Parcel carriers keep asking us for a small self-driving delivery vehicle for housing estates: no driver, no cab, just lockers that people open at the kerb while someone watches remotely. The people who load, charge and rescue it are depot staff, not mechanics. Plan on 200 a year.

A run is 20 separate deliveries, each behind its own door, 250 kg in all. Five are big boxes, up to 250 x 400 x 450 mm. Of the rest, five are up to 150 mm high and ten are 75 mm packets, same width and depth. Every opening should lie between 550 and 1,250 mm above the road. Top speed is 15 km/h. The road class caps it at 2,500 long, 1,300 wide and 2,000 high, and I want it under 1,000 kg laden. It must turn inside a 4 m radius, bodywork included, start on a 12% ramp fully laden, and hold there without power. When someone hits a stop control at full speed, it stops within 5 m on the flat, even if the software has hung. Creeping forward at 1 km/h, it mustn't press anyone with more than 200 N. I need 4 hours of driving, a flat one back on the road within 15 minutes, and a full overnight charge within 10 hours from a 230 V Type 1 lead.

It lives outdoors, from -10 °C to full summer sun. If power fails, the lockers stay shut, staff can still open each one, and two people can free the vehicle and push it aside. It carries a 21.5-inch outdoor screen (8 kg, VESA 100), and the lidar has to see over everything else. We have the usual vehicle-builder's shop (welding, machining, sheet and tube work, printing, paint, assembly), plus outside suppliers for castings, forgings, mouldings, formed plastics, extrusions, rubber, springs, glass, harnesses and electronics.

# The design

## What the limits ask

I size everything at 1,000 kg laden.

- **Ramp:** 12% pulls back with 9,810 x 0.119 = 1,170 N. Rolling adds about 150 N. Starting takes 1,320 N at the tyres.
- **Stop:** 15 km/h is 4.17 m/s. Stopping in 5 m, with 0.2 s lost as pressure builds, needs 2.1 m/s², or 2,100 N.
- **Energy:** rolling takes 0.6 kW at the road, about 0.8 kW from the pack. The 12 V loads add up to 89 A, or 1.3 kW from the pack. Four hours need 8.4 kWh.
- **Sun:** plastic skins grow about eight times as much as steel.

## Twenty doors within reach

| Choice | Taken | Rejected, and why |
|---|---|---|
| Lockers | Two banks back to back, 1,756 x 500 mm a side | One bank: the same doors need 3.5 m of length, or a top at 1,630 mm |
| Drive | One motor, 10.8:1, rigid axle | Two direct hub motors: 170 N m each on the ramp; the geared motor needs 31 N m |
| Energy | Pack that rolls out sideways | Fixed pack: 13 kWh at 2 kW takes 6.5 h, not 15 minutes |
| Large skins | Vacuum-formed | Injection-moulded: full-size two-sided tools for 200 sets a year |

The left bank has five tall lockers, the right one fifteen in three rows. Clear openings are 280 mm wide and 449, 173 or 90 mm high. The door stays take about 4 mm off the height.

The layers below set the locker floor at 630 mm. The battery lies between the axles from 237 to 441 mm. Two equipment trays have their top faces at 472 mm, and their tallest unit ends at 577 mm, under deck beams at 590 mm.

## Running gear

The frame hangs on two 60 x 40 x 2.5 mm rails, with 40 mm box tube around the battery bay. Each front wheel has two wishbones and a coil-over damper. The bought rear axle is bolted to two arms whose frame turns on one ball at its nose, so one joint allows both rise and roll. A Panhard rod holds it sideways, and a 16 mm stabiliser bar adds roll stiffness.

| Axis | Needs | Has |
|---|---|---|
| Traction, 12% start | 1,320 N x 0.257 m = 339 N m | 616 N m peak, 236 rated |
| Holding without power | 1,170 N | 32 N m x 10.8 / 0.257 m = 1,345 N |
| Steering rack, standing at full lock | 0.8 x 2,450 N x 76 mm = 149 N m a wheel, on levers of 73 and 130 mm: 3.2 kN | 30 N m / 7.5 mm = 4.0 kN rated |
| Service brake rod | 3.6 MPa x 284 mm² = 1.0 kN | 1.5 kN rated |
| Locker latch | about 60 N | 80 N rated |

A second, self-locking actuator pulls the rear calipers on for parking.

## Stopping without software

Four stop buttons sit in a two-channel loop of a safety relay. When it drops, the brake actuator builds 3.6 MPa by itself. Each front caliper then gives 3.6 x 908 mm² x 2 x 0.375 x 98/257 = 935 N at the tyre. A proportioning valve limits the rear pair to 780 N together, so the front wheels lock first. The total is 2,650 N.

At creep, a pressure-sensitive strip on a bar across the nose opens a second loop. The bar gives way 42 mm on two sprung guides of at most 75 N each.

## Skins that grow in the sun

From the middle of the roof to its end is 875 mm. Over 50 K it outgrows the steel by 875 x 83e-6 x 50 = 3.6 mm. Each end therefore has a 6 mm seam with a gutter seal under it. Foam tape 3 mm thick joins the roof to its long steel strips and shears with the movement.

## Pieces and processes

| Family | Material | Process, and what it asks |
|---|---|---|
| Frame tubes | S235 | Sawn, welded in a jig; mostly square cuts |
| Trays, brackets, plates | S235, DC01 | Laser, fold; bend radius equals thickness |
| Wishbones | S355, 10 mm | Laser; ball-joint seat bored |
| Knuckles | Cast steel | Investment casting; bearing and stud seats machined |
| Front hubs | C45 | Turned; bearing seat ground |
| Stabiliser bar | 42CrMo4 | Bent soft, then hardened |
| Locker carcass | Galvanised DX51D | Laser, fold, spot-weld; lips that lap |
| Doors | 5052-H32, 2 mm | Laser, fold; hinge seats reamed in line |
| Roof, shells, bumpers, fenders, hatches | ASA, 3 mm | Vacuum-formed, routed, painted; draft and round corners |
| Arch liners | PP, 3 mm | Laser, bent hot |
| Lidar pedestal, camera pods | ASA | Injection-moulded |
| Board covers | PC-ABS | Injection-moulded; three a vehicle |
| Charging flap and cup | PA12 | Sintered; the flap's swan neck needs no tool |
| Contact bar | Stainless 304 | Bent tube |

The drive axle, steering gear, dampers, brakes, wheels, battery, latches, sensors and power units are bought.

## Wires, hoses and cords

The main harness runs between the rails and rises at both ends. Leads to the axle and hoses to the steered wheels have free loops. No wire crosses a locker door. Latch cables climb closed steel ducts, each with a release cord beside it, and the cords end in a keyed box behind the tail's service hatch.

The 12 V supply comes from a 1.5 kW converter ahead of the main contactor, so an emergency stop leaves it on. The brake actuator and safety relay have second supplies from a back-up battery.

## Building and servicing

Weld and coat the chassis, hang the front suspension, fit steering and brakes, then raise the rear axle from below. The trays and locker body are fitted out on benches. Battery, skins, doors, roof, screen, end shells and wheels follow.

To change the pack, staff open both hatches, lift off the left one, turn back two clamps from each side, draw two spring bolts and roll it out to the left onto a trolley. The trays slide out 350 mm through the hatches.

## Check against the brief

| Target | Verdict |
|---|---|
| 200 a year | The processes suit it, but it isn't shown: welding and assembly hours a vehicle have to be worked out against the shop's |
| 20 deliveries, three sizes | Met; a box 450 mm long goes in lying, with that side along the depth |
| 250 kg payload | Laid out for it; load test to come |
| Openings at 550 to 1,250 mm | Met: 656 to 1,105 |
| 15 km/h | Met: 155 rpm on a 257 mm tyre radius |
| 2,500 x 1,300 x 2,000 mm | Met: about 2,497 x 1,184 x 1,729 |
| Under 1,000 kg laden | Met by the tally of pieces: 650 + 250 = 900 kg; to be weighed |
| 4 m turning radius | Met by estimate: 3.5 m over the nose |
| 12% start and hold | Met on peak torque and the spring brake |
| 5 m stop | Met by calculation: 17.4 / (2 x 2.65) + 0.8 = 4.1 m; to be tested |
| 200 N at creep | Upright obstacles: missed. Low ones: 150 N if it runs on no more than 7 + 42 = 49 mm, but the 0.2 s lag taken above gives 278 x 0.2 + 15 = 70 mm: missed. The brake must bite within 0.12 s, or the guides need a longer stroke; to be tested |
| 4 h driving | Met on the flat by estimate: 13 x 0.85 / 2.1 = 5.3 h; in frost, to be tested |
| Back out in 15 minutes | To be tested, with a charged spare pack; the trolley still has to be designed |
| 10 h charge | Met by estimate with the 12 V loads switched off: a warm pack takes 6.5 h plus taper. The lithium iron phosphate cells can't be charged below 0 °C, so the pack has a 500 W heater fed by the charger; without it, a cold pack would have to warm up indoors first. From -10 to 10 °C it needs 105 kg x 1 kJ/kg K x 20 K = 2.1 MJ. The case then loses 1.7 m² x 6 W/m² K x 20 K = 0.2 kW, half of that on average while it warms, so warming takes 2,100 / 0.4 = 5,250 s, or 1.5 h. Charging takes 13 / (2 - 0.2) = 7.2 h, which leaves 10 - 8.7 = 1.3 h for the taper; in frost, to be tested |
| -10 °C to full sun, rain | Seams sized for it; to be tested |
| Shut without power, opened by staff | Met: latches stay locked; 20 release cords |
| Freed and pushed by two | One handle frees both holding brakes, a key the line pressure; push to be tested. The steering's worm holds the front wheels as they stand, so it needs a hand release or a crank, which the model lacks |
| Screen, lidar view | Met: VESA 100 bracket; lidar starts at 1,660, screen ends at 1,513 |

Weak spots that stay open or that I must watch:

- The bumper stands 17 mm behind the contact strip. An upright leg meets the 3 mm skin before the bar has used its stroke. Lidar and sonars must stop the vehicle first. That isn't enough: before release, the front bumper's face, with its lamps and sonars, must go back by up to 42 + 7 - 17 = 32 mm, to clear the bar's stroke and the strip's 7 mm of squeeze; a longer stroke of the guides adds to that. The room this leaves in front of the frame for lamp pockets, sonar leads and nose feet has to be worked out. The model doesn't have this change yet.
- Only 3 mm of length is spare, so the bumper and bar need a length gauge.
- A tally of the pieces points nearer 650 kg than 570. Laden, that is 900 kg.
- Rated torque covers about 8% continuously. Long 12% climbs will heat the motor; how long it can bear them has to be worked out before release.
- If the service brake fails, the spring brake alone needs an estimated 6 to 7 m. That is over the 5 m: either the spring brake must be stronger, or the buyer must say whether the limit covers a failed brake. I have no answer yet.
- The steering arms pass the lower wishbones by an estimated 3.5 mm at full lock and rebound; the gap is to be measured on the first chassis, with the toe set.

design.py (build123d, millimetres) builds the pieces and their assembly, and ends with product, the parts list, where each made piece names the folder of its shop programs. Part 1 of 6:

FILE: design.py
"""Cabless parcel-locker delivery robot: drive-by-wire chassis, twenty lockers, formed skins. The front is at -x."""
import functools
import math
from collections import defaultdict
from contextlib import contextmanager

from build123d import *


# ======================================================================== Sizes

# ---- The vehicle
AXLE_X = 800  # half the wheelbase
TRACK_Y = 440  # half the track
TYRE_R, TYRE_W = 257, 165  # 165/40 R15
HALF = 525  # half the body's width
DECK_Z, HEAD_Z = 630, 1130  # floor and head of the locker bank
BANK_X = 878  # half the length of the locker bank
PAYLOAD = 250  # kg of parcels
SEAM, ROOF_SEAM = 2.5, 6  # between two skins; and at each end of the roof, which grows 3.6 over the steel in the sun and draws back 2.2 in frost
BOND = 0.1  # the film of adhesive under a fitting or a short bracket
TAPE = 3  # the foam tape between a skin and a long steel strip: it bears three times its thickness in shear, and the roof asks 2.9

# ---- Skins
SKIN, DRAFT = 3, 3
TAPER = math.tan(math.radians(DRAFT))
FAN_Z = 300  # the ribs of the upper body fan out from this height
UPPER_RIBS = [  # crest x, crest z, corner radius, crown radius
    (1225, 520, 105, 5000), (1203, 630, 105, 5000), (1174, 770, 105, 4500), (1127, 930, 108, 4000), (1078, 1070, 112, 3400), (1026, 1182, 120, 2800), (962, 1272, 132, 2300),
    (885, 1335, 148, 1900), (785, 1376, 166, 1700), (655, 1400, 180, 1600), (490, 1414, 188, 1550), (260, 1422, 186, 1500), (0, 1424, 182, 1500)]
BUMPER_RIBS = [  # z, crest x, corner radius
    (120, 1168, 112), (165, 1196, 100), (215, 1215, 90), (280, 1229, 84), (360, 1237, 80), (430, 1240, 78), (480, 1237, 80), (530, 1228, 87), (580, 1216, 96), (630, 1203, 105), (675, 1191, 112)]
BUMPER_CROWN, BUMPER_Z = 5000, 165
FACET_AT, FACET_TURN, FACET_LEAN = (1183, 478, 545), 45, 11  # the creased flat on each upper corner of a bumper
NOSE_CUT = ((1095, BUMPER_Z), (1128, 208))  # the front bumper's lower edge rises over the contact bar
WING_SEAM = ((BANK_X, DECK_Z), (892, 545))  # between fender and bumper: it leans outward toward the arch
ARCH_R, FLARE_W, FLARE_H, FLARE_EDGE = 303, 42, 4, 40  # the arch and its raised lip
HATCH_X, SKIRT_Z, SILL_TOP, SILL_KNEE, SILL_X = 375, 272, 209, 194, 495
SCOOP, SCOOP_LOW, SCOOP_Z, SCOOP_TOP, SCOOP_END = 12, 290, 338, 545, 452  # the hollow along the flank
LINER_R, LINER_T, LINER_Y = 333, 3, (200, 496, 519)  # from the axle to its crown and to its legs; its inner edge, and its outer edge in the bumper and in the fender
LINER_FLAT, LINER_END, LINER_STEP = 10, (63, 40), 12  # half the flat of its crown; its legs below the axle, at the bay and at the bumper; degrees beyond the flat where it narrows
LINER_RIVET_Y, LINER_HOLE, LINER_NOTCH = (360, 425), 7, (12, 325)  # the notch passes the damper: degrees beyond the flat, and y
LINER_PLUG = 25  # a hole for the driver, under each screw of fender and bumper
LINER_FOOT = (330, 90, 235)  # the two screws in its leg at the bumper: their middle, half their spread, and z

# ---- Fittings on the skins: (x, z) on the flank, (y, z) on nose and tail
STOP_AT, SIDE_CAMERA_AT, SONAR_AT, MARKER_AT, CORNER_CAMERA_AT = (798, 1172), (732, 1170), (540, 531), (410, 585), (1034, 597)
GRILLE_AT, GRILLE = (957, 802), (64, 118)
LAMP_AT, END_SONAR_AT, END_CAMERA_Z = (310, 540), (230, 400), 1130
LAMP_SEAT, LAMP_DIP, LAMP_PEG, LAMP_STEM = (1196, 96), 0.6, (28, 5), 12  # x and diameter of a lamp's pocket; degrees down; the peg's place below the stem, and its hole
CAMERA_SEAT, SEAT_DRAFT, SEAT_EDGE = (1075, 42), 8, 8  # x and diameter of the level boss under an end camera
FAN_HOLE, END_FAN_Z, BAY_FAN_AT = 100, 730, (-280, 525)
SERVICE_Z, SERVICE, SERVICE_RIM, SERVICE_LAND = 945, (260, 230, 26), 16, 1.5  # the service hatch in the tail: its opening and corner, its frame, and the height of its flat land
SHOULDER_AT, TAIL_CAMERA_AT = (918, 345), (392, 1075)  # (x, y) and (y, z)
STOP_HOLE, STOP_STROKE, STEM_HOLE, WIRE_HOLE = 22.3, 4, 18.2, 8
FLAP_AT, FLAP_R, FLAP_FLAT, FLAP_GAP = (458, 447), 63, 48, 2.5
FLAP_PIVOT, FLAP_NECK, FLAP_PIN = (14, 84), (27, 35, 30), (4, 45)  # behind the skin and above the middle; radii and width of the swan neck
CUP_WALL, CUP_DEPTH, INLET_D, FLAP_OPEN = 2.5, 56, 46, 89
LOCK_Z, LOCK_HOLE, LOCK_FLATS = 586, 19.2, 16.2  # the double-D hole of a 19 mm cam lock
SIGN, SIGN_X = (553, 82, 1), -18
SCREEN, SCREEN_AT, SCREEN_BEZEL, VESA = (505, 298, 42), (-9, 1364), 7, 100
SCREEN_POST_X, SCREEN_POST_D, SCREEN_POST_HOLE, SCREEN_POST_TOP, SCREEN_BRACKET_T = 70, 20, 24, 1440, 5
MAST_X, MAST_PLATE, MAST_PLATE_T, MAST_HOLE, MAST_CABLE_Y = -235, 106, 6, 110, 24
PEDESTAL = [(1385, -392, -95, 84), (1460, -382, -120, 76), (1540, -362, -150, 67), (1610, -334, -166, 62), (1660, -298, -175, 57.5)]  # z, front x, back x, half width
LIDAR_D, LIDAR_H, LIDAR_SCREW_R = 90, 66, 49
FIN_X, FIN = 585, (230, 70, 100)
AERIAL_AT, AERIAL_L, AERIAL_LEAN = (818, -372), 148, 7
LEAD_X, LEAD_AT = (885, 920, 950, 980), (-392, 1115)  # the aerial's lead lies on the rear shell at these x, and enters it at this y and z
POD_ROOT = [(893, 1020), (975, 1012), (1022, 1080), (985, 1178), (893, 1120)]  # the camera pod where it meets the shell
POD_TIP = [(934, 1032), (968, 1042), (992, 1078), (970, 1132), (934, 1110)]
POD_Y = (455, 592)
BAR_D, BAR_X, BAR_Z, BAR_Y, BAR_R, BAR_TURN, BAR_END = 30, 1233, 188, 390, 120, 38, 48  # the contact bar
BAR_STROKE, GUIDE_AT, GUIDE_ROD, GUIDE_SCREW = 42, (170, 166), 16, 24  # it gives way on two sprung guides: their y and z

# ---- Wheels and brakes; along a wheel's axis, sizes run outward from its middle
RIM_R, FLANGE_R, RIM_HALF, WHEEL_FACE, WHEEL_PAD = 190.5, 208, 70, 32, 14  # 15 x 5.5 J, offset 32
SPOKES, WHEEL_BOLTS, BOLT_CIRCLE, PILOT_D = 6, 3, 100, 56
SPOKE_ROWS = [(22, 7, 44, 64), (70, 12, 40, 70), (130, 19, 47, 75), (200, 29, 58, 79)]  # radius, half width, back, face
WHEEL_PHASE = {-1: 57, 1: 95}  # where a bolt stands, front and rear
DISC_R, DISC_Z, HAT_R, HAT_T = 110, (-3, 7), 70, 5
HUB_D, HUB_T, HUB_NUT_D = 124, 12, 20
HUB_BEARING = (30, 62, 38)
HUB_BEARING_Z, KNUCKLE_BORE, HUB_SEAT_D = -31, HUB_BEARING[1] - 0.04, HUB_BEARING[0] + 0.025  # both rings are pressed
WEB_Z, WEB_W, BOSS_R, BOSS_TOP = (-35, -15), 56, 41, 13.5  # the knuckle
EAR_AT, EAR_R, LUG_T, LUG_R, PISTON_AT = (60, 34), 12, 16, 18, (98, 0, -46)

# ---- Chassis
TUBE, TUBE_WALL, HEAVY_WALL, TUBE_R = 40, 2, 3, 4
RAIL_Y, RAIL_H, RAIL_WALL, END_X = 110, 60, 2.5, 1150
BEAM_Z = DECK_Z - TUBE  # underside of the deck beams
RAIL_Z = BEAM_Z - RAIL_H
LOW_Z = 152  # underside of the lower frame
LOW_TOP = LOW_Z + TUBE
BAY_X, BAY_Y, BAY_POST_Y = 447, 480, 420
SIDE_RAIL_Y, SIDE_RAIL_X, END_BEAM_Y = 470, 1020, 350
TOW_EYE = (32, 60, 58)  # its hole, its width, and from the tail beam to the hole
FOOT_BOLT_X, FOOT_T, CRUSH_TUBE, CRUSH_CHAMFER = (926, 954), 6, (16, 2.5), 1.5
FENDER_BRACKET_X, BUMPER_BRACKET_X, SILL_SCREW_X = (555, 645), 990, (-390, -130, 130, 390)
TIGHT = 0.08  # what a bought plug, bush or ball joint is larger than its seat
PILOT, TAPPING_CLEAR, RIVET_D = 3.8, 5.5, 5  # for 4.8 tapping screws, and for push rivets
SHEET, BRACKET_T, TAPPED_T, BRACKET_W = 1.5, 2, 5, 36
BUMPER_FOOT_Y, FOOT_REACH, FOOT_LEAN = 280, 28, 24  # where the rear bumper's lower edge is held
NOSE_FOOT_Y, NOSE_FOOT, NOSE_FOOT_LEAN, NOSE_ACCESS = 200, (14, 65.5, 54), 11, 12  # and the front one's: the foot's knee, reach and rise; the hole that its screw goes up through
TRAY_Z, TRAY_T, TRAY_LIP = 472, 2.5, 20
TRAY_X, TRAY_Y, TRAY_SCREW = 366, (135, 440), (349, 458.5)  # a tray passes the opening of its hatch; x and z of its two screws
TRAY_TAIL, TRAY_DRAW, TRAY_STOP_X = (334, 4), 350, 344  # the inner edge and the end of its two tails; how far it is drawn, with 86 of them left in the runners; x of the screws that stop it there
RUNNER_X, RUNNER_FLANGES, RUNNER_PLAY = 372, (34, 20), 1.5
NOSE_TRAY_Z, PLATE_T = 186, 8  # a plate that is tapped M8
CLINCH_HOLE, STANDOFF_HOLE, STANDOFF_L = 6.4, 4.2, 12  # self-clinching M5 nuts and M3 standoffs

# ---- Suspension and steering
TRAVEL = 40  # at the wheel, each way
PIVOT_T, PIVOT_REACH, PIVOT_GAP, PIVOT_R, PIVOT_HOLE = 4, 32, 50.6, 20, 10.3  # the bracket of every bush and damper eye
SLEEVE_D, SLEEVE_L, BUSH_D, BUSH_TUBE = 40, 44, 32, (18, 50)
PIVOT_Y, KINGPIN_Y, PIVOT_SPREAD = RAIL_Y + TUBE / 2 + PIVOT_REACH, 375, 85
LOWER_Z, UPPER_Z, ARM_T, ARM_END_R = LOW_Z + TUBE / 2, 352, 10, 26
ARM_L = KINGPIN_Y - PIVOT_Y
BALL_D, BALL_SEAT, STUD_D, STUD_NECK = 22, 32, 12, 22
STUD_CONE, STUD_TAPER = 14, 1 / 10  # the cone of a ball stud, to DIN 71831
EYE_BALL, EYE_D, EYE_W = 24, 36, 14  # the ball eyes of the rear axle
STEER_ARM, TIE_Y = 135, 352
RACK_X, RACK_Z, RACK_D, RACK_HALF, RACK_TRAVEL, PINION_R = STEER_ARM - AXLE_X, LOWER_Z + 2 * STUD_NECK + LUG_T, 24, 74, 72, 7.5
PINION_X, RACK_FEET = RACK_X + RACK_D / 2 + PINION_R + 0.1, (34, 45)
STEER_PLATE_Z, STEER_PILOT, STEER_BOLTS = 385, 46, [(-62, -20), (-20, -62), (56, -36)]
FRONT_DAMPER_Y, REAR_DAMPER_X = (290, 225), 920
DAMPER_TOP_Z = BEAM_Z - PIVOT_REACH
SPRING_D, SPRING_CAP = 72, 33
TRAIL_X, TRAIL_Y, TRAIL_END, TORSION_X, TORSION_W = BAY_X + TUBE / 2 + PIVOT_REACH, 270, 950, 600, 60
REAR_ROLL, PANHARD_Y = 5, 300  # degrees each way: 77 mm between the two wheels
STABILISER_D, STABILISER_R, STABILISER_AT, STABILISER_END = 16, 40, (507, 322), 730  # x of its middle, and y of its legs
STABILISER_GRIP, STABILISER_PAD, STABILISER_SCREW = (700, 175), 16, 24  # x of the bushes on the arms, and y of those on the frame
SADDLE, SADDLE_BOLTS = (112, 92, 10), (42, 33)
AXLE_TUBE_R, HALF_SHAFT_R, GEAR_SLOPE = 30, 15, 14
FINAL_GEAR, LAY_PINION, LAY_GEAR, MOTOR_PINION = 78, 22, 58, 19  # pitch radii
MOTOR_R, MOTOR_Y, MOTOR_BRAKE = 85, (10, 225), (148, 58)
BRAKE_X, BRAKE_Z, BRAKE_FEET, BRAKE_STROKE = -975, NOSE_TRAY_Z + 45, (70, 52), 30
PARK_X, PARK_Y, PARK_FEET, PARK_AXIS, PARK_WIRE_X = 1060, 25, (44, 60), 30, 9  # PARK_AXIS: its rod, off its foot

# ---- Battery and hatches
PACK, PACK_Y, PACK_Z = (690, 800, 204), -420, 237
CHANNEL, CHANNEL_Y, CHANNEL_Z = (56, 26, 4), 468, LOW_TOP + TUBE
RAMP, RAMP_X = (19, 11, 10), 358  # at the mouth of each rail: length, rise and width. The body sinks 9 as it takes the pack
ROLLER_Y, ROLLER_D = (25, 265, 505, 745), 44  # from the pack's front
CLAMP_Y, CLAMP_TURNS = (PACK_Y + ROLLER_Y[0], PACK_Y + ROLLER_Y[-1]), (3, 8)  # a screw bears on the first and the last roller in each rail; turns to clear them, and to come out
PACK_PIN_D, PACK_PIN_HOLE, PACK_PIN_X, PACK_PIN_LIFT = 10, 10.5, 361, 55
PACK_PIN_Y = PACK_Y + ROLLER_Y[0] - (ROLLER_D + PACK_PIN_D) / 2 - 1  # just before the first roller
BOLT_BOSS, BOLT_THREAD = (22, 14), (16, 1.5)  # each battery bolt and clamp is screwed into a boss on its rail
SOCKET_Z, SOCKET_SCREW_X = 340, 58
HATCH_PIVOT, HATCH_SLOT = (507, 226), 6.4  # y, z
STILE_X, STILE_T, SKIRT_FOOT, SKIRT_TOP = HATCH_X - 1, 3, SILL_TOP + 3, SCOOP_LOW - 2  # the welded frame behind a hatch
STIFFENER, STIFFENER_Z = (15, 18), SCOOP_TOP + 3
STAY_EYES, STAY_Z, STAY_HOLE = (452, 498), 463, 7  # the holes that a hatch's stay hooks into: y on the frame and on the hatch

# ---- Lockers
COLUMNS, PITCH = 5, 350
MULLION_X = [PITCH * (k - COLUMNS / 2) for k in range(COLUMNS + 1)]
COLUMN_X = [x + PITCH / 2 for x in MULLION_X[:-1]]
WALL_T, FACE_T, BAR_T, TRANSOM_T, BAR_W, LIP = 1, 1.5, 6, 10, 22, 15
LIP_RELIEF, TAB_Z, TAB_H = 3, (668, 810, 990), 40  # an end wall's tabs lie between the latches
PIN_HOLE, PIN_IN, PIN_Y, DRAIN = 4, 8, (60, 380), (6, 496)  # the sheets are pinned through matched holes while they are spot-welded; a drain's diameter and y
FLOOR_Z, FACE_Y = DECK_Z + WALL_T, HALF - BAR_W
INNER_Y = FACE_Y - FACE_T
OPEN_Z, OPEN_H = FLOOR_Z + BAR_T, HEAD_Z - FLOOR_Z - 2 * BAR_T
SMALL_H = 128
MIDDLE_H = OPEN_H - 2 * (SMALL_H + TRANSOM_T)
ROWS = {-1: [("Tall", OPEN_Z, OPEN_H)],  # by side: door, foot and height of its opening
        1: [("Middle", OPEN_Z, MIDDLE_H), ("Small", OPEN_Z + MIDDLE_H + TRANSOM_T, SMALL_H), ("Small", OPEN_Z + OPEN_H - SMALL_H, SMALL_H)]}
DOOR_T, DOOR_DEPTH, DOOR_GAP, DOOR_LIFT, DOOR_PLAY = 2, (14, 18.5), 3, 2, 1  # DOOR_DEPTH: flanges at the sides, and at head and foot
DOOR_W = PITCH - BAR_T - 2 * DOOR_GAP
HINGE_X, HINGE_IN, HINGE_D, HINGE_HOLE, DOOR_BUSH_D = 11 - DOOR_W / 2, 8.5, 6, 6.2, 8  # from the door's middle, and behind its face
HINGE_OUT, HINGE_BARREL, HINGE_PLATE_Z = 5, 34, 26  # a hinge pin beyond its collar, the barrel inside the door, and the barrel's second seat
HOOK_DROP, HOOK_H, HOOK_ROOT, HOOK_REACH, NOTCH = 12, 18, 40, 44, (26, 33, 6)  # the hook stands inside the door's seal
LUG_SHEET = 3  # of the hook and the hinge plates
DOOR_OPEN, STAY_PIVOT, STAY_PIN = 105, (88, 2.5), (155, 24)  # a door's stay turns on the door and slides on a pin of the frame: along the door from its hinge, and inward
STAY_W, STAY_T, STAY_DROP, STAY_SLOT, STAY_SHOULDER = 13, 1.5, 1.75, 5.2, (5, 2)  # STAY_DROP: its middle, under the head of the opening
DOOR_LUG, FRAME_LUG = (80, 6), (120, 4)  # root and thickness
LATCH, LATCH_SCREWS, LATCH_STROKE, LATCH_ROOM = (23, 36, -26, 50), (-18, 44), 8, 7  # LATCH_ROOM: to the locker's wall
LATCH_X, WEB_X, WEB_H = (PITCH - WALL_T - LATCH[0]) / 2 - LATCH_ROOM, 35, 19
HOOK_X = -7.5  # the middle of the hook and of the latch's screws, from the latch's middle
SEAL_IN, SEAL_W, SEAL_H = (19, 4, 5), 10, 24  # from the door's edge at the hinge, at the latch, and at head and foot; the shut door squeezes it to 20
FRAME_TUBE, FRAME_WALL = 25, 1.5
PILLAR_X, PILLAR_Y, CANT_Y = MULLION_X[-1] + (WALL_T + FRAME_TUBE) / 2, 480, 410
PANEL_X, PANEL_Y, PANEL_Z = PILLAR_X + FRAME_TUBE / 2, 300, (660, 1090)
SHELL_SCREW, PEG_Z, PEG_D, PEG = (940, 503), 985, 8, (8, 12, 22)  # an end shell hangs on two pegs (reach, bend, upright), and two screws hold it down
ROOF_SCREW, ROOF_LUG = (908, 501.5), (39, 18)  # the roof is screwed down at its corners, under the end shells
BOW_X, BOW_T, BOW_Y, BOW_BAND = 867, 3, (386, 468), 26  # the arch under each end of the roof; y: the inside and the outside of its legs
BOW_EDGE = [(0, 1335), (410, 1285), (440, 1272.5), (468, 1252)]  # y and z along its crown and its shoulder
GUTTER_X, GUTTER_DEEP, GUTTER_Z = (856, 876, 890, 899), (8, 10), HEAD_Z + 4  # the seal on that arch: its ends and its channel; the channel's floor and its back, under the skin's face
GUTTER_SQUEEZE = 2.3  # of its outer rib
LOOM_AT, LOOM_HOLE = (PITCH / 2 - 17, 443), 20  # where the cables and release cords of the latches rise in each column
DUCT_T, DUCT_X, DUCT_Y, DUCT_HOLE, LATCH_LEAD_Z = 0.8, PITCH / 2 - 33, (INNER_Y - LATCH[1] - 0.5, 422), 14, -18  # the duct round them, behind the latches and out of the door's opening

# ---- Electrical units: length, width, height, and x, y on the tray of a side or y, z on the panel of an end
TRAY_UNITS = {1: {"Junction box": ((220, 170, 105), (-219, 300)), "Converter": ((150, 170, 70), (6, 300)), "Inverter": ((200, 160, 80), (221, 300))},
              -1: {"Back-up battery": ((98, 150, 98), (-281, -340)), "Fuse box": ((200, 70, 56), (90, -395)), "Safety relay": ((104, 70, 56), (281, -395))}}
PANEL_UNITS = {-1: {"Computer": ((300, 190, 95), (0, 790)), "Router": ((130, 85, 35), (215, 1010)), "Navigation unit": ((130, 85, 45), (-215, 1010))},
               1: {"Charger": ((250, 160, 85), (0, 755)), "Release box": ((160, 90, 56), (-20, 990)), "Recovery box": ((140, 56, 120), (0, 895))}}
UNIT_FOOT, UNIT_EAR = 4, 9
BOARD, BOARD_HOLES = (150, 100, 1.6), (140, 90)
PLUGS, PLUG_PITCH, PEG_IN = 10, 13, 4.6  # Micro-Fit headers along the edge of a board
NANO_PITCH, NANO_PEG_D, NANO_PEG_IN = 2.5, 1.7, 3.2  # the safety relay's header is a Nano-Fit, which takes no other lead
CONTROLLER_PLUGS = ["front lamps", "front sonars", "safety relay", "front CAN", "contactor", "battery CAN", "inverter", "rear lamps", "rear sonars", "supply"]
LOCK_BOARD_PLUGS = {"supply": 3, "CAN": 5, "link": 7}  # on its lower edge; the latches plug into the upper one
CONTROLLER_AT, LOCK_BOARD_AT, BOARD_Z = (-120, -325), (205, 960), STANDOFF_L - TRAY_T
COVER, COVER_WALL, COVER_LIFT, ENTRY = (162, 160, 40), 2.5, 2, (134, 28)  # the cover of a board and its plugs stands COVER_LIFT off its sheet, on a gasket; ENTRY: the notch on each side
COVER_EAR, COVER_DRAFT = (4, 7), 1  # an ear's underside, where the mould parts, and its top
EARTH_AT = (-372, 350)  # y, z on the rear wall of the bay

# ======================================================================== Tools of the drawing office

once = functools.cache
LOW, HIGH = (Align.CENTER, Align.CENTER, Align.MIN), (Align.CENTER, Align.CENTER, Align.MAX)
BOTH = (-1, 1)
X, Y, Z = Vector(1, 0, 0), Vector(0, 1, 0), Vector(0, 0, 1)
CUT = Mode.SUBTRACT
STEEL, STRONG, THIN, ALUMINIUM, STAINLESS = "mild steel S235", "structural steel S355", "steel DC01", "aluminium 5052-H32", "stainless steel 304"
GALVANISED = "galvanised steel DX51D"
TEAL, WHITE, BLACK, GREY = "#10a9ae paint", "#f1f1ee paint", "#191b1d paint", "#d4d6d6 paint"
PIECES, MAKERS = {}, {}


def listed(name, entry):
    def register(function):
        PIECES[name], MAKERS[name] = entry, once(function)
        return MAKERS[name]
    return register


def made(name, material, finish, **more):
    """Enters a piece that the shop makes in the list of pieces."""
    return listed(name, {"folder": name.lower().replace(" ", "_").replace("-", "_"), "material": material, "finish": finish, **more})


def bought(name, sold_as, material=None, finish=None, grams=None, threads=None):
    """Enters a bought piece in the list of pieces."""
    more = {"material": material, "finish": finish, "grams": grams, "threads": threads}
    return listed(name, {"bought": sold_as, **{key: value for key, value in more.items() if value}})


def thread(d, pitch, start, end, male=False):
    return {"male": male, "d": d, "pitch": pitch, "from": list(start), "to": list(end)}


def sin(angle):
    return math.sin(math.radians(angle))


def cos(angle):
    return math.cos(math.radians(angle))


def polar(radius, angle):
    return radius * cos(angle), radius * sin(angle)


def corners(x, y):
    return [(i * x, j * y) for i in BOTH for j in BOTH]


def at(origin, z=Z, x=None):
    """A place by its origin and the directions of its z and x."""
    return Location(Plane(origin, x_dir=x, z_dir=z))


def block(x0, x1, y0, y1, z0, z1):
    """A box between two corners."""
    return Solid.make_box(abs(x1 - x0), abs(y1 - y0), abs(z1 - z0), Plane((min(x0, x1), min(y0, y1), min(z0, z1))))


def rod(d, start, end):
    """A cylinder from point to point."""
    way = Vector(end) - Vector(start)
    return Solid.make_cylinder(d / 2, way.length, Plane(start, z_dir=way))


def drill(place, d, depth=8):
    """The room of a hole through a skin, along the z of a place on it."""
    return place * rod(d, (0, 0, -depth), (0, 0, depth))


def turned(*profile):
    """A body of revolution about z from (radius, z) points."""
    with BuildPart() as body:
        with BuildSketch(Plane.XZ):
            Polygon(*profile, align=None)
        revolve(axis=Axis.Z)
    return body.part


def ring(bore, outside, z0, z1, edge=0.0):
    """A ring about z; edge is the lead-in on its corners."""
    r0, r1 = bore / 2, outside / 2
    if not edge:
        return turned((r0, z0), (r1, z0), (r1, z1), (r0, z1))
    return turned((r0, z0 + edge), (r0 + edge, z0), (r1 - edge, z0), (r1, z0 + edge), (r1, z1 - edge), (r1 - edge, z1), (r0 + edge, z1), (r0, z1 - edge))


def slab(length, width, z0, z1, radius, edge=0.0):
    """A block about z with round corners, its top edge rounded by edge."""
    with BuildPart() as body:
        with BuildSketch(Plane.XY.offset(z0)):
            RectangleRounded(length, width, radius)
        extrude(amount=z1 - z0)
        if edge:
            fillet(body.edges().group_by(Axis.Z)[-1], edge)
    return body.part


def hexagon(flats, z0, z1):
    with BuildPart() as body:
        with BuildSketch(Plane.XY.offset(z0)):
            RegularPolygon(flats / 2, 6, major_radius=False)
        extrude(amount=z1 - z0)
    return body.part


def folded(points, t, plane, start, end):
    """Sheet bent at an inner radius of its thickness. The points are its section on the plane, the metal lies to their left, and it runs from start to end along the plane's z."""
    points = [Vector(p) for p in points]
    ways = [(b - a).normalized() for a, b in zip(points, points[1:])]
    lefts = [Vector(-w.Y, w.X) for w in ways]
    edges, ends = [], []
    for depth in (0, t):
        here = first = points[0] + lefts[0] * depth
        for k in range(1, len(ways)):
            turn = math.copysign(1, ways[k - 1].cross(ways[k]).Z)
            radius = 2 * t - depth if turn > 0 else t + depth
            middle = (lefts[k - 1] + lefts[k]).normalized()
            centre = points[k] + middle * ((depth + turn * radius) / middle.dot(lefts[k]))
            a, b, c = (centre - v * turn * radius for v in (lefts[k - 1], middle, lefts[k]))
            edges += [Edge.make_line(here, a), Edge.make_three_point_arc(a, b, c)]
            here = c
        ends.append((first, points[-1] + lefts[-1] * depth))
        edges.append(Edge.make_line(here, ends[-1][1]))
    edges += [Edge.make_line(a, b) for a, b in zip(*ends)]
    return Solid.extrude(plane.offset(start) * Face(Wire(edges)), plane.z_dir * (end - start))


def box_tube(length, holes=(), width=TUBE, height=TUBE, wall=TUBE_WALL):
    """Box tube along x about its middle. holes: (x, diameter, side), with side a direction for one wall, or "y" or "z" for both."""
    radius = min(TUBE_R, 2 * wall) if wall < HEAVY_WALL else 2 * wall
    with BuildPart() as tube:
        with BuildSketch(Plane.YZ):
            RectangleRounded(width, height, radius)
            RectangleRounded(width - 2 * wall, height - 2 * wall, radius - wall, mode=CUT)
        extrude(amount=length / 2, both=True)
        for x, d, side in holes:
            way = {"y": Y, "z": Z}[side] if isinstance(side, str) else side
            add(rod(d, X * x - way * height * isinstance(side, str), X * x + way * height), mode=CUT)
    return tube.part


def plate(length, width, t, holes=(), radius=3):
    """A flat blank about its middle, from z = 0 to t. holes: (x, y, diameter)."""
    with BuildPart() as blank:
        with BuildSketch():
            RectangleRounded(length, width, radius) if radius else Rectangle(length, width)
            for x, y, d in holes:
                with Locations((x, y)):
                    Circle(d / 2, mode=CUT)
        extrude(amount=t)
    return blank.part


# ======================================================================== Skins

def rib(plane, root, half, slope, crest, corner, crown):
    """A section of the skin, from the root outward along the plane's x: a leaning flank, a corner and a crown."""
    along, inward = Vector(1, -slope).normalized(), Vector(-slope, -1).normalized()
    start, hub = Vector(root, half), Vector(crest - crown, 0)
    to = start + inward * corner - hub
    run = -to.dot(along) + math.sqrt(to.dot(along) ** 2 - to.dot(to) + (crown - corner) ** 2)
    centre = start + inward * corner + along * run
    out = (centre - hub).normalized()
    side = [start, centre - inward * corner, centre + (out - inward).normalized() * corner, centre + out * corner]
    p = [plane.from_local_coords(v) for v in (*side, Vector(crest, 0), *[Vector(v.X, -v.Y) for v in side[::-1]])]
    arc = Edge.make_three_point_arc
    return Wire([Edge.make_line(*p[:2]), arc(*p[1:4]), arc(*p[3:6]), arc(*p[5:8]), Edge.make_line(*p[7:]), Edge.make_line(p[8], p[0])])


@once
def upper_body(wall=0):
    """The locker body's outside, or its room within a wall: one arch from the nose over the roof to the tail."""
    rows = UPPER_RIBS + [(-x, *rest) for x, *rest in UPPER_RIBS[-2::-1]]
    ribs = []
    for k, (x, z, corner, crown) in enumerate(rows):
        ray = Vector(x, 0, z - FAN_Z)
        way, before, after = ray.normalized(), rows[max(k - 1, 0)], rows[min(k + 1, len(rows) - 1)]
        square = way.cross(Vector(after[0] - before[0], 0, after[1] - before[1]).normalized()).length
        edge = min(BANK_X / max(abs(way.X), 1e-9), (HEAD_Z - FAN_Z) / way.Z)  # where the ray leaves the locker bank
        lean = TAPER * (max(abs(way.X) * (edge + 100) - BANK_X, 0) + max(way.Z * (edge + 100) + FAN_Z - HEAD_Z, 0)) / 100
        root = 0.7 * ray.length - 10 * bool(wall)
        plane = Plane((0, 0, FAN_Z), x_dir=way, z_dir=way.cross(Y))
        ribs.append(rib(plane, root, HALF - wall + lean * (edge - root), lean, ray.length - wall / square, corner - wall, crown - wall))
    return Solid.make_loft(ribs)


def flare(wall):
    """The raised lip round an arch: a disc with a round edge, its face at z = 0."""
    with BuildPart() as disc:
        with Locations((0, 0, -wall)):
            Cylinder(ARCH_R + FLARE_W + FLARE_EDGE / 2 - wall, FLARE_EDGE + 2, align=HIGH)
        fillet(disc.edges().sort_by(Axis.Z)[-1], FLARE_EDGE - wall)
    return disc.part


@once
def bumper_loft(wall=0):
    """The lower body's end at +x, lofted through plan sections."""
    ribs, root = [], BANK_X - 60 - 10 * bool(wall)
    for k, (z, crest, corner) in enumerate(BUMPER_RIBS):
        before, after = BUMPER_RIBS[max(k - 1, 0)], BUMPER_RIBS[min(k + 1, len(BUMPER_RIBS) - 1)]
        steep = math.hypot(1, (after[1] - before[1]) / (after[0] - before[0]))
        ribs.append(rib(Plane.XY.offset(z), root, HALF - wall + TAPER * (BANK_X - root), TAPER, crest - wall * steep, corner - wall, BUMPER_CROWN - wall))
    return Solid.make_loft(ribs)


def seat_cone(place, d, wall, way):
    """A level seat in a leaning skin, or its room within a wall: a pocket (way 1) or a boss (-1), with draft."""
    r, deep = d / 2 + way * wall * math.tan(math.radians(45 - SEAT_DRAFT / 2)), 40
    return place * turned((0, -wall), (r, -wall), (r + deep * math.tan(math.radians(SEAT_DRAFT)), way * deep - wall), (0, way * deep - wall))


LAMP_SEATS = [at((LAMP_SEAT[0], side * LAMP_AT[0], LAMP_AT[1]), (cos(LAMP_DIP), 0, -sin(LAMP_DIP)), Y) for side in BOTH]
CAMERA_BOSS = at((CAMERA_SEAT[0], 0, END_CAMERA_Z), X, Y)


@once
def end_body(wall=0):
    """The upper body with the boss of an end camera."""
    boss = seat_cone(CAMERA_BOSS, CAMERA_SEAT[1], wall, -1)
    with BuildPart() as body:
        add([upper_body(wall), boss.fillet(SEAT_EDGE - wall, boss.faces().sort_by(Axis.X)[-1].edges())])
        fillet([edge for edge in body.edges().filter_by(GeomType.BSPLINE) if (edge @ 0.5 - CAMERA_BOSS.position).length < 1.5 * CAMERA_SEAT[1]], SKIN + wall)
    return body.part


@once
def bumper_body(wall=0):
    """The lower body's end with the pockets of both lamps, the flats on its corners and the lips of both arches."""
    pockets = [seat_cone(place, LAMP_SEAT[1], wall, 1) for place in LAMP_SEATS]
    with BuildPart() as body:
        add(bumper_loft(wall))
        add([pocket.fillet(SKIN + wall, pocket.faces().sort_by(Axis.X)[0].edges()) for pocket in pockets], mode=CUT)
        rims = [edge for edge in body.edges().filter_by(GeomType.BSPLINE) if any((edge @ 0.5 - place.position).length < LAMP_SEAT[1] * 0.7 for place in LAMP_SEATS)]
        fillet(rims, SEAT_EDGE - wall)
        for side in BOTH:
            facet = at((FACET_AT[0], side * FACET_AT[1], FACET_AT[2]), (*polar(cos(FACET_LEAN), side * FACET_TURN), sin(FACET_LEAN)))
            add(facet * rod(400, Z * -wall, Z * 20), mode=CUT)
            add(Pos(BANK_X, side * (HALF + FLARE_H), TYRE_R) * Rot(0, 0, -side * (DRAFT + 0.5)) * at((AXLE_X - BANK_X, 0, 0), Y * side, X) * flare(wall))
    return body.part


@once
def flank(wall=0):
    """The lower body's side at -y, as a slab with the hollow along it and the lip of the arch at +x."""
    def hollow(x, depth, low, deepest, top):
        face, run = wall - HALF, 2 / depth
        return Wire.make_polygon([(x, face - 2, low - (deepest - low) * run), (x, face + depth, deepest), (x, face - 2, top + (top - deepest) * run)])
    full = (SCOOP, SCOOP_LOW, SCOOP_Z, SCOOP_TOP)
    with BuildPart() as body:
        add(block(-HATCH_X - 60, BANK_X + 80, wall - HALF, 70 - HALF + wall, SKIRT_Z - 60, DECK_Z + 60))
        add(Solid.make_loft([hollow(-HATCH_X - 70, *full), hollow(HATCH_X, *full), hollow(SCOOP_END, 0.2, SCOOP_LOW, SCOOP_LOW + 0.8, SCOOP_LOW + 4.25)], ruled=True), mode=CUT)
        add(at((AXLE_X, -HALF - FLARE_H, TYRE_R), -Y, X) * flare(wall))
    return body.part


def on_skin(body, start, way, x=None):
    """The place where a line from outside meets a skin, its z square to the skin and one bond line above it."""
    hits = [hit for face in body.faces() for hit in face.find_intersection_points(Axis(start, way))]
    point, normal = min(hits, key=lambda hit: (hit[0] - Vector(start)).dot(way))
    normal = normal * -math.copysign(1, normal.dot(way))
    x = x or (X if abs(way.X) < 0.5 else Y)
    return at(point + normal * BOND, normal, x - normal * normal.dot(x))


def on_side(body, x, z, side):
    return on_skin(body, (x, side * 2 * HALF, z), Y * -side)


def on_end(body, y, z):
    return on_skin(body, (2 * END_X, y, z), -X)


def on_top(body, x, y):
    return on_skin(body, (x, y, 2 * HEAD_Z), -Z)


# End shells and bumpers are drawn at +x; the front ones are turned half round.
STOP_PLACES = [on_side(upper_body(), end * STOP_AT[0], STOP_AT[1], side) for side in BOTH for end in BOTH]
SIDE_CAMERA_PLACES = [on_side(upper_body(), end * SIDE_CAMERA_AT[0], SIDE_CAMERA_AT[1], side) * Pos(0, 0, -BOND / 2) for side in BOTH for end in BOTH]
FIN_PLACE, AERIAL_PLACE, LEAD_PLACE = on_top(upper_body(), FIN_X, 0), on_top(upper_body(), *AERIAL_AT), on_end(upper_body(), *LEAD_AT)
GLAND_PLACE, SIGN_PLACE = on_top(upper_body(), SCREEN_AT[0], -CANT_Y), on_side(upper_body(), SIGN_X, HEAD_Z + 3 + SIGN[1] / 2, -1)
GRILLE_PLACES = [on_side(upper_body(), *GRILLE_AT, side) for side in BOTH]
SHOULDER_PLACES = [on_top(upper_body(), SHOULDER_AT[0], side * SHOULDER_AT[1]) for side in BOTH]
END_CAMERA_PLACE, TAIL_CAMERA_PLACE = CAMERA_BOSS * Pos(0, 0, BOND), on_end(upper_body(), -TAIL_CAMERA_AT[0], TAIL_CAMERA_AT[1])
POD_HOLE_PLACES = [on_side(upper_body(), POD_TIP[0][0] + 12, POD_TIP[2][1], side) for side in BOTH]
END_FAN_PLACE = on_end(upper_body(), 0, END_FAN_Z)
SERVICE_PLACE = on_end(upper_body(), 0, SERVICE_Z) * Pos(0, 0, SERVICE_LAND)
LAMP_PLACES = [seat * Pos(0, 0, BOND) for seat in LAMP_SEATS]
LAMP_PEG_PLACES = [place * Pos(0, -LAMP_PEG[0]) for place in LAMP_PLACES]
END_SONAR_PLACES = [on_end(bumper_loft(), side * END_SONAR_AT[0], END_SONAR_AT[1]) for side in BOTH]
CORNER_CAMERA_PLACES = [on_side(bumper_loft(), *CORNER_CAMERA_AT, side) for side in BOTH]
SCREEN_POSTS = [(SCREEN_AT[0] + end * SCREEN_POST_X, -CANT_Y) for end in BOTH]
FLAP_PLACE = at((FLAP_AT[0], -HALF, FLAP_AT[1]), -Y, X)
FLAP_ANGLE = math.degrees(math.atan2(TYRE_R - FLAP_AT[1], AXLE_X - FLAP_AT[0]))  # its flat faces the wheel


def seam_x(z):
    (x0, z0), (x1, z1) = WING_SEAM
    return x0 + (x1 - x0) * (z - z0) / (z1 - z0)


def wing_trim(way):
    """What the router takes off a fender (way 1) or a bumper (-1), seen from the side: the arch, and all beyond the seam."""
    low, high, gap = WING_SEAM[1][1] - 30, DECK_Z + 30, -way * SEAM / 2
    with BuildSketch() as trim:
        with Locations((AXLE_X, TYRE_R)):
            Circle(ARCH_R)
        Polygon(*[(seam_x(low) + gap, low), (BANK_X + way * 60, low), (BANK_X + way * 60, high), (seam_x(high) + gap, high)][::way], align=None)
    return trim.sketch


def flap_outline(more, rim=0):
    """The charging flap, a disc with a flat toward the arch: larger by more all round, and by rim on its round."""
    with BuildSketch() as outline:
        Circle(FLAP_R + more + rim)
        with Locations(Rot(0, 0, FLAP_ANGLE) * Pos(FLAP_FLAT + more + FLAP_R, 0)):
            Rectangle(2 * FLAP_R, 3 * FLAP_R, mode=CUT)
        fillet(outline.vertices().sort_by_distance((*polar(FLAP_R, FLAP_ANGLE), 0))[:2], 14 + more)
    return outline.sketch


ROOF_X = BANK_X + SEAM - ROOF_SEAM


@made("Roof", "ASA", TEAL)
def make_roof():
    with BuildPart() as roof:
        add(upper_body() & block(-ROOF_X, ROOF_X, -2 * HALF, 2 * HALF, HEAD_Z + 1, 2 * HEAD_Z))
        add(upper_body(SKIN), mode=CUT)
        add([drill(place, STOP_HOLE) for place in STOP_PLACES], mode=CUT)
        add([drill(place, STEM_HOLE) for place in (*SIDE_CAMERA_PLACES, FIN_PLACE, AERIAL_PLACE, GLAND_PLACE)], mode=CUT)
        add([rod(SCREEN_POST_HOLE, (x, y, HEAD_Z), (x, y, 2 * HEAD_Z)) for x, y in SCREEN_POSTS], mode=CUT)
        add(rod(MAST_HOLE, (MAST_X, 0, HEAD_Z), (MAST_X, 0, 2 * HEAD_Z)), mode=CUT)
    return roof.part


def service_outline(more=0):
    with BuildSketch() as outline:
        RectangleRounded(SERVICE[0] + 2 * more, SERVICE[1] + 2 * more, SERVICE[2] + more)
    return outline.sketch


@once
def tail_body(wall=0):
    """The upper body's rear end, with the flat land of the service hatch."""
    with BuildPart() as land:
        extrude(Pos(0, 0, -wall) * service_outline(SERVICE_RIM + 8 - wall * math.tan(math.radians(22.5))), amount=14, dir=-Z, taper=-45)
        fillet(land.edges().group_by(Axis.Z)[-1], 2 * SKIN - wall)
    with BuildPart() as body:
        add([end_body(wall), SERVICE_PLACE * land.part])
    return body.part


def end_shell(body):
    with BuildPart() as shell:
        add(body() & block(BANK_X + SEAM, 2 * END_X, -2 * HALF, 2 * HALF, DECK_Z + SEAM / 2, 2 * HEAD_Z))
        add(body(SKIN), mode=CUT)
        add([drill(place, STEM_HOLE) for place in (*SHOULDER_PLACES, END_CAMERA_PLACE)], mode=CUT)
        add(drill(END_FAN_PLACE, FAN_HOLE), mode=CUT)
    return shell.part


SERVICE_HATCH, SERVICE_LID = "weatherproof service hatch for a 260 x 230 opening, with a lift-out lid, gasket and key lock", (-2, 4)


@bought("Service frame", SERVICE_HATCH, "ASA", TEAL, 190)
def make_service_frame():
    with BuildPart() as frame:
        extrude(service_outline(SERVICE_RIM), amount=SERVICE_LID[1])
        chamfer(frame.edges().group_by(Axis.Z)[-1], 2.5)
        extrude(service_outline(-0.5), amount=-12)
        extrude(Pos(0, 0, SERVICE_LID[0]) * service_outline(-3), amount=12, mode=CUT)
        extrude(service_outline(-9), amount=-12, mode=CUT)
    return frame.part


@bought("Service lid", SERVICE_HATCH, "ASA", TEAL, 260)
def make_service_lid():  # its tongues and the cam of its lock are left out
    (low, top), lock = SERVICE_LID, Pos(0, SERVICE[1] / 2 - 32)
    with BuildPart() as lid:
        extrude(Pos(0, 0, low) * service_outline(-3.3), amount=top - low)
        extrude(Pos(0, 0, low) * service_outline(-12), amount=3, mode=CUT)
        add(lock * turned((0, -14), (9.5, -14), (9.5, top), (13, top), (11, top + 2), (0, top + 2)))
        add(lock * block(-1, 1, -4, 4, -3, top + 2), mode=CUT)  # the keyway
    return lid.part


@bought("Seam foam", "self-adhesive closed-cell EPDM foam strip 5 x 3.5, 0.5 m", "foam", "black rubber", 1.3)
def make_seam_foam():
    """On the edge of an end shell, which squeezes it against the locker bank."""
    return block(-1, SEAM, -2.5, 2.5, FLOOR_Z + 1, HEAD_Z)


@bought("Roof seal", "self-adhesive gutter seal of EPDM sponge 43 x 9.5 on a wire carrier, with closed ends, for a 3 mm edge, 1.3 m", "foam", "black rubber", 230)
def make_roof_seal():
    """It is bonded under the roof's end, sits on the bow, and laps 18 under the end shell, which squeezes its outer rib by a quarter.
    The seam opens into its channel, whatever the heat; the water runs down both sides, and spills out of the seam over the closed ends."""
    start, near, far, end = GUTTER_X

    def between(x0, x1, z=GUTTER_Z):
        return block(x0, x1, -2 * HALF, 2 * HALF, z, 2 * HEAD_Z)

    with BuildPart() as seal:
        add(upper_body(SKIN + BOND) & between(start, far))
        add(upper_body(SKIN - GUTTER_SQUEEZE) & between(far, end))  # drawn at its free height
        add(between(near, far, GUTTER_Z + 4) - upper_body(GUTTER_DEEP[0]), mode=CUT)
        add([upper_body(GUTTER_DEEP[1]), make_roof_bow()], mode=CUT)
    return seal.part


def grille_outline(more=0):
    with BuildSketch() as outline:
        SlotOverall(GRILLE[1] + 2 * more, GRILLE[0] + 2 * more, rotation=90)
    return outline.sketch


@made("Front shell", "ASA", TEAL)
def make_front_shell():
    with BuildPart() as shell:
        add(end_shell(end_body))
        extrude(Plane.XZ * Pos(*GRILLE_AT) * grille_outline(-5), amount=2 * HALF, both=True, mode=CUT)
    return shell.part


@made("Rear shell", "ASA", TEAL)
def make_rear_shell():
    with BuildPart() as shell:
        add(end_shell(tail_body))
        extrude(SERVICE_PLACE * service_outline(), amount=12, both=True, mode=CUT)
        add([drill(place, STEM_HOLE) for place in (*POD_HOLE_PLACES, TAIL_CAMERA_PLACE)], mode=CUT)
        add(drill(LEAD_PLACE, WIRE_HOLE), mode=CUT)  # the aerial's lead
    return shell.part


@once
def bumper():
    with BuildPart() as shell:
        add(bumper_body() & block(BANK_X - 10, 2 * END_X, -2 * HALF, 2 * HALF, BUMPER_Z, DECK_Z - SEAM / 2))
        add(bumper_body(SKIN), mode=CUT)
        extrude(Plane.XZ * wing_trim(-1), amount=2 * HALF, both=True, mode=CUT)
        add([drill(place, STEM_HOLE) for place in (*LAMP_PLACES, *END_SONAR_PLACES)], mode=CUT)
        add([drill(place, LAMP_PEG[1]) for place in LAMP_PEG_PLACES], mode=CUT)
    return shell.part


@made("Front bumper", "ASA", WHITE)
def make_front_bumper():
    with BuildPart() as shell:
        add(bumper())
        add([drill(place, STEM_HOLE) for place in CORNER_CAMERA_PLACES], mode=CUT)
        with BuildSketch(Plane.XZ):
            Polygon((2 * END_X, NOSE_CUT[1][1]), *NOSE_CUT[::-1], (NOSE_CUT[0][0], 0), (2 * END_X, 0), align=None)
        extrude(amount=2 * HALF, both=True, mode=CUT)
    return shell.part


@made("Rear bumper", "ASA", WHITE)
def make_rear_bumper():
    return bumper()


def fender(marker=False, flap=False, mirrored=False):
    """The panel between hatch and bumper. It is drawn for the rear of the side at -y."""
    with BuildPart() as panel:
        add(flank() & block(HATCH_X + SEAM, BANK_X + 30, -2 * HALF, 20 - HALF, SKIRT_Z, DECK_Z - SEAM / 2))
        add(flank(SKIN), mode=CUT)
        extrude(Plane.XZ * wing_trim(1), amount=2 * HALF, mode=CUT)
        for x, z in [SONAR_AT] + [MARKER_AT] * marker:
            add(drill(at((x, -HALF, z), Y), STEM_HOLE), mode=CUT)
        if flap:
            extrude(FLAP_PLACE * flap_outline(FLAP_GAP), amount=20, both=True, mode=CUT)
        if mirrored:
            mirror(about=Plane.YZ, mode=Mode.REPLACE)
    return panel.part


@made("Left front fender", "ASA", WHITE)
def make_left_front_fender():
    return fender(marker=True, mirrored=True)


@made("Left rear fender", "ASA", WHITE)
def make_left_rear_fender():
    return fender(flap=True)


@made("Right front fender", "ASA", WHITE)
def make_right_front_fender():
    return fender(marker=True)


@made("Right rear fender", "ASA", WHITE)
def make_right_rear_fender():
    return fender(mirrored=True)


def lock_outline(less=0):
    with BuildSketch() as outline:
        Circle((LOCK_HOLE - less) / 2)
        Rectangle(LOCK_FLATS - less, LOCK_HOLE, mode=Mode.INTERSECT)
    return outline.sketch


@made("Hatch", "ASA", WHITE)
def make_hatch():
    with BuildPart() as panel:
        add(flank() & block(-HATCH_X, HATCH_X, -2 * HALF, 20 - HALF, SKIRT_Z, DECK_Z - SEAM / 2))
        add(flank(SKIN), mode=CUT)
        extrude(Plane.XZ * Pos(0, LOCK_Z) * lock_outline(), amount=2 * HALF, mode=CUT)
    return panel.part


SILL_Y, TAPED_Y = HALF - SKIN - BOND, HALF - SKIN - TAPE  # the black faces lie just behind the white skins
HATCH_TAPE, ROOF_TAPE = (700, 12), (1400, 24)


@bought("Hatch tape", "double-sided acrylic foam bonding tape 12 x 3, 0.7 m", "foam", "dark grey rubber", 18)
def make_hatch_tape():
    return plate(*HATCH_TAPE, TAPE, radius=0)


@bought("Roof tape", "double-sided acrylic foam bonding tape 24 x 3, 1.4 m", "foam", "dark grey rubber", 72)
def make_roof_tape():
    return plate(*ROOF_TAPE, TAPE, radius=0)


@made("Hatch skirt", THIN, BLACK)
def make_hatch_skirt():
    """The black strip under a hatch, and the foot of its welded frame."""
    return plate(2 * STILE_X, SKIRT_TOP - SKIRT_FOOT, SHEET, radius=0)

@made("Hatch stile", STEEL, BLACK)
def make_hatch_stile():
    """It joins skirt and stiffener behind the flank's hollow, so that the tapes carry the skin alone.
    Its foot is the hatch's hinge, and is slotted: shut, the locker floor keeps the hatch down; open and unhooked from its stays, it lifts off and leaves the way to a trolley."""
    (y, z), face, waist, back, top = HATCH_PIVOT, SHEET - TAPED_Y, SCOOP - 1 - TAPED_Y, 30 - TAPED_Y, STIFFENER_Z + STIFFENER[1] + 2
    with BuildPart() as stile:
        with BuildSketch(Plane.YZ):
            Polygon((face, SKIRT_FOOT), (12 - y, SKIRT_FOOT), (back, z + 16), (back, STAY_Z + 12), (STIFFENER[0] + 2 - TAPED_Y, top), (-TAPED_Y, top), (-TAPED_Y, STIFFENER_Z),
                    (waist, SCOOP_Z), (face, SKIRT_TOP), align=None)
            with Locations((-y, z - 10)):
                SlotCenterToCenter(20, HATCH_SLOT, rotation=90, mode=CUT)
            with Locations((-STAY_EYES[1], STAY_Z)):
                Circle(STAY_HOLE / 2, mode=CUT)
        extrude(amount=STILE_T / 2, both=True)
    return stile.part


@made("Hatch stiffener", THIN, BLACK)
def make_hatch_stiffener():
    with BuildPart() as angle:
        add(folded([(0, STIFFENER[1]), (0, 0), (STIFFENER[0], 0)], SHEET, Plane.YZ, STILE_T - STILE_X, STILE_X - STILE_T))
    return angle.part


@made("Sill", THIN, BLACK)
def make_sill():
    y, z = BAY_Y + TUBE / 2 + 4, LOW_Z - SHEET
    with BuildPart() as sill:
        add(folded([(-SILL_Y, SCOOP_LOW - 8), (-SILL_Y, SILL_KNEE), (-y, z), (TUBE / 2 - 2 - BAY_Y, z)], SHEET, Plane.YZ, -SILL_X, SILL_X))
        add(block(-HATCH_X - SEAM, HATCH_X + SEAM, -HALF, 0, SILL_TOP, DECK_Z), mode=CUT)
        add([rod(TAPPING_CLEAR, (x, -BAY_Y, z - 1), (x, -BAY_Y, LOW_Z + 1)) for x in SILL_SCREW_X], mode=CUT)
    return sill.part


LINER_BEND, LINER_FOOT_Y = LINER_R - LINER_FLAT, [LINER_FOOT[0] + side * LINER_FOOT[1] for side in BOTH]
LINER_PLUG_ANGLES = [math.degrees(math.asin((x - AXLE_X - math.copysign(LINER_FLAT, x - AXLE_X)) / (LINER_BEND - LINER_T / 2))) for x in (*FENDER_BRACKET_X, BUMPER_BRACKET_X)]


def on_liner(angle, y):
    """A place on the inside of a liner's shoulder, so many degrees from its crown toward +x."""
    out = Vector(sin(angle), cos(angle))
    return at(Vector(math.copysign(LINER_FLAT, angle), LINER_FLAT, y) + out * (LINER_BEND - LINER_T), -out)


def arch_liner(mirrored):
    """Bent about its z, with its crown on y and its bumper at +x. It closes the bay out to the fender, is held at its crown and at both legs, and leaves the tyre room at full lock and bump."""
    inner, narrow, wide = LINER_Y
    notch, step = (Vector(LINER_FLAT, LINER_FLAT) + polar(2 * LINER_R, 90 - angle) for angle in (LINER_NOTCH[0], LINER_STEP))
    with BuildPart() as liner:
        with BuildSketch(Plane.XY.offset(inner)):
            with Locations((0, -LINER_R)):
                for inset, mode in ((0, Mode.ADD), (LINER_T, CUT)):
                    RectangleRounded(2 * (LINER_R - inset), 2 * (2 * LINER_R - inset), LINER_BEND - inset, mode=mode)
            for way, end in zip(BOTH, LINER_END):
                with Locations((way * LINER_R, -end)):
                    Rectangle(2 * LINER_R, 4 * LINER_R, align=(Align.CENTER, Align.MAX), mode=CUT)
        extrude(amount=wide - inner)
        with BuildSketch():
            Polygon((-LINER_FLAT, LINER_FLAT), (LINER_FLAT, LINER_FLAT), (notch.X, notch.Y), (-notch.X, notch.Y), align=None)
        extrude(amount=LINER_NOTCH[1], mode=CUT)
        with BuildSketch(Plane.XY.offset(narrow)):
            Polygon((LINER_FLAT, LINER_FLAT), (LINER_FLAT, -LINER_R), (2 * LINER_R, -LINER_R), (2 * LINER_R, step.Y), (step.X, step.Y), align=None)
        extrude(amount=wide - narrow, mode=CUT)
        add([rod(LINER_HOLE, (0, 0, y), (0, 2 * LINER_R, y)) for y in LINER_RIVET_Y], mode=CUT)
        add(rod(LINER_HOLE, (-2 * LINER_R, 0, BAY_POST_Y), (0, 0, BAY_POST_Y)), mode=CUT)
        add([rod(LINER_HOLE, (0, LINER_FOOT[2] - TYRE_R, y), (2 * LINER_R, LINER_FOOT[2] - TYRE_R, y)) for y in LINER_FOOT_Y], mode=CUT)
        add([drill(on_liner(angle, SIDE_RAIL_Y), LINER_PLUG) for angle in LINER_PLUG_ANGLES], mode=CUT)
        if mirrored:
            mirror(about=Plane.YZ, mode=Mode.REPLACE)
    return liner.part


@made("Arch liner", "PP", "black plastic")
def make_arch_liner():  # left rear and right front
    return arch_liner(False)


@made("Opposite arch liner", "PP", "black plastic")
def make_opposite_arch_liner():
    return arch_liner(True)


@bought("Liner plug", "snap-in blind grommet for a 25 mm hole in a 3 mm panel", "rubber EPDM", "black rubber", 3)
def make_liner_plug():
    r, back = LINER_PLUG / 2, -LINER_T - 0.3
    return turned((0, 1.5), (r + 1.5, 1.5), (r + 2.5, 0.3), (r - 0.1, 0.3), (r - 0.1, back), (r + 0.7, back), (r - 1, back - 2.5), (r - 2.5, back - 2.5), (r - 2.5, 0), (0, 0))


def skin_bracket(reach, hole_at, hole, lean=0, high=32, t=BRACKET_T):
    """An angle that is bonded to a skin on its face y = 0, and screwed to the frame through its foot z = 0."""
    with BuildPart() as bracket:
        add(folded([(high * sin(lean), high * cos(lean)), (0, 0), (reach, 0)], t, Plane.YZ, -BRACKET_W / 2, BRACKET_W / 2))
        add(rod(hole, (0, hole_at, -1), (0, hole_at, t + 1)), mode=CUT)
    return bracket.part


FENDER_REACH = SILL_Y - SIDE_RAIL_Y
BUMPER_REACH = (SILL_Y - TAPER * (BUMPER_BRACKET_X - BANK_X) - SIDE_RAIL_Y) * cos(DRAFT)
PEG_X = PANEL_X + PEG[0] + PEG[1]
SHELL_REACH = (SILL_Y - TAPER * (SHELL_SCREW[0] - BANK_X) - SHELL_SCREW[1]) * cos(DRAFT)
HANGER_REACH = (HALF - SKIN - TAPER * (PEG_X - BANK_X) - PILLAR_Y) * cos(DRAFT)


@made("Fender bracket", THIN, "zinc steel")
def make_fender_bracket():
    return skin_bracket(FENDER_REACH + 12, FENDER_REACH, TAPPING_CLEAR)


@made("Bumper bracket", THIN, "zinc steel")
def make_bumper_bracket():
    return skin_bracket(BUMPER_REACH + 12, BUMPER_REACH, TAPPING_CLEAR)


@made("Shell bracket", STEEL, "zinc steel")
def make_shell_bracket():
    return skin_bracket(SHELL_REACH + 18, SHELL_REACH, 5, 0, 36, TAPPED_T)


@made("Shell hanger", THIN, "zinc steel")
def make_shell_hanger():
    return skin_bracket(HANGER_REACH + 12, HANGER_REACH, PEG_D + 0.8)


@made("Bumper foot", THIN, BLACK)
def make_bumper_foot():
    return skin_bracket(FOOT_REACH + 12, FOOT_REACH, TAPPING_CLEAR, -FOOT_LEAN, 39)


@made("Nose foot", THIN, BLACK)
def make_nose_foot():
    """It stands on the nose beam, and reaches over the contact bar's way to the bumper."""
    knee, reach, rise = NOSE_FOOT
    with BuildPart() as foot:
        add(folded([(-knee, 0), (knee, 0), (reach, rise), (reach + 30 * sin(NOSE_FOOT_LEAN), rise + 30 * cos(NOSE_FOOT_LEAN))], BRACKET_T, Plane.XZ, -BRACKET_W / 2, BRACKET_W / 2))
        Cylinder(CLINCH_HOLE / 2, BRACKET_T, align=LOW, mode=CUT)
    return foot.part


# ---- Charging flap, drawn in the frame of FLAP_PLACE: y up, z outward
FLAP_HINGE = Vector(0, FLAP_PIVOT[1], -FLAP_PIVOT[0])


def behind_flank(wall):
    return FLAP_PLACE.inverse() * flank(wall)


@made("Charging flap", "PA12", WHITE)
def make_charging_flap():
    inner, outer, width = FLAP_NECK
    with BuildPart() as neck:  # a swan neck, so that the flap swings clear of the fender
        with BuildSketch(Plane.YZ):
            with Locations((FLAP_HINGE.Y, FLAP_HINGE.Z)):
                Circle(outer)
                Circle(inner, mode=CUT)
                Polygon((0, 0), polar(3 * outer, 150), polar(3 * outer, 200), polar(3 * outer, 250), align=None, mode=Mode.INTERSECT)
                Circle(6)
                Rectangle(outer - 1, 8, rotation=250, align=(Align.MIN, Align.CENTER))
                Circle(FLAP_PIN[0] / 2 + 0.25, mode=CUT)
        extrude(amount=width / 2, both=True)
        add(block(-width, width, 0, 2 * FLAP_R, -1, outer), mode=CUT)
        add(block(-width, width, FLAP_R - 1, 2 * FLAP_R, -SKIN - 1, outer), mode=CUT)
    with BuildPart() as flap:
        extrude(flap_outline(0), amount=20, both=True)
        add(behind_flank(0), mode=Mode.INTERSECT)
        add(behind_flank(SKIN), mode=CUT)
        add(neck.part)
    return flap.part


INLET_AT, INLET_FLANGE, INLET_SCREWS, INLET_COLLAR, INLET_GAP = (-2, -4), (66, 3), 27, 58, 3.5  # the inlet is screwed to the frame, and stands free in the cup's floor; INLET_GAP: for its gasket
INLET_PLACE, INLET_LEAD = FLAP_PLACE * Pos(*INLET_AT, -CUP_DEPTH - INLET_GAP - INLET_FLANGE[1]), -11.5
PUSH_LATCH_D, PUSH_LATCH_L, PUSH_LATCH_OUT, PUSH_LATCH_TRAVEL, STRIKE_T = 10, 40, 4, 14, 1.5  # PUSH_LATCH_OUT: its tip, with the flap shut; 3.4 of it can be pressed, and 2 trip it
PUSH_LATCH_AT = Vector(0, -52, -SKIN - BOND - STRIKE_T - PUSH_LATCH_OUT)
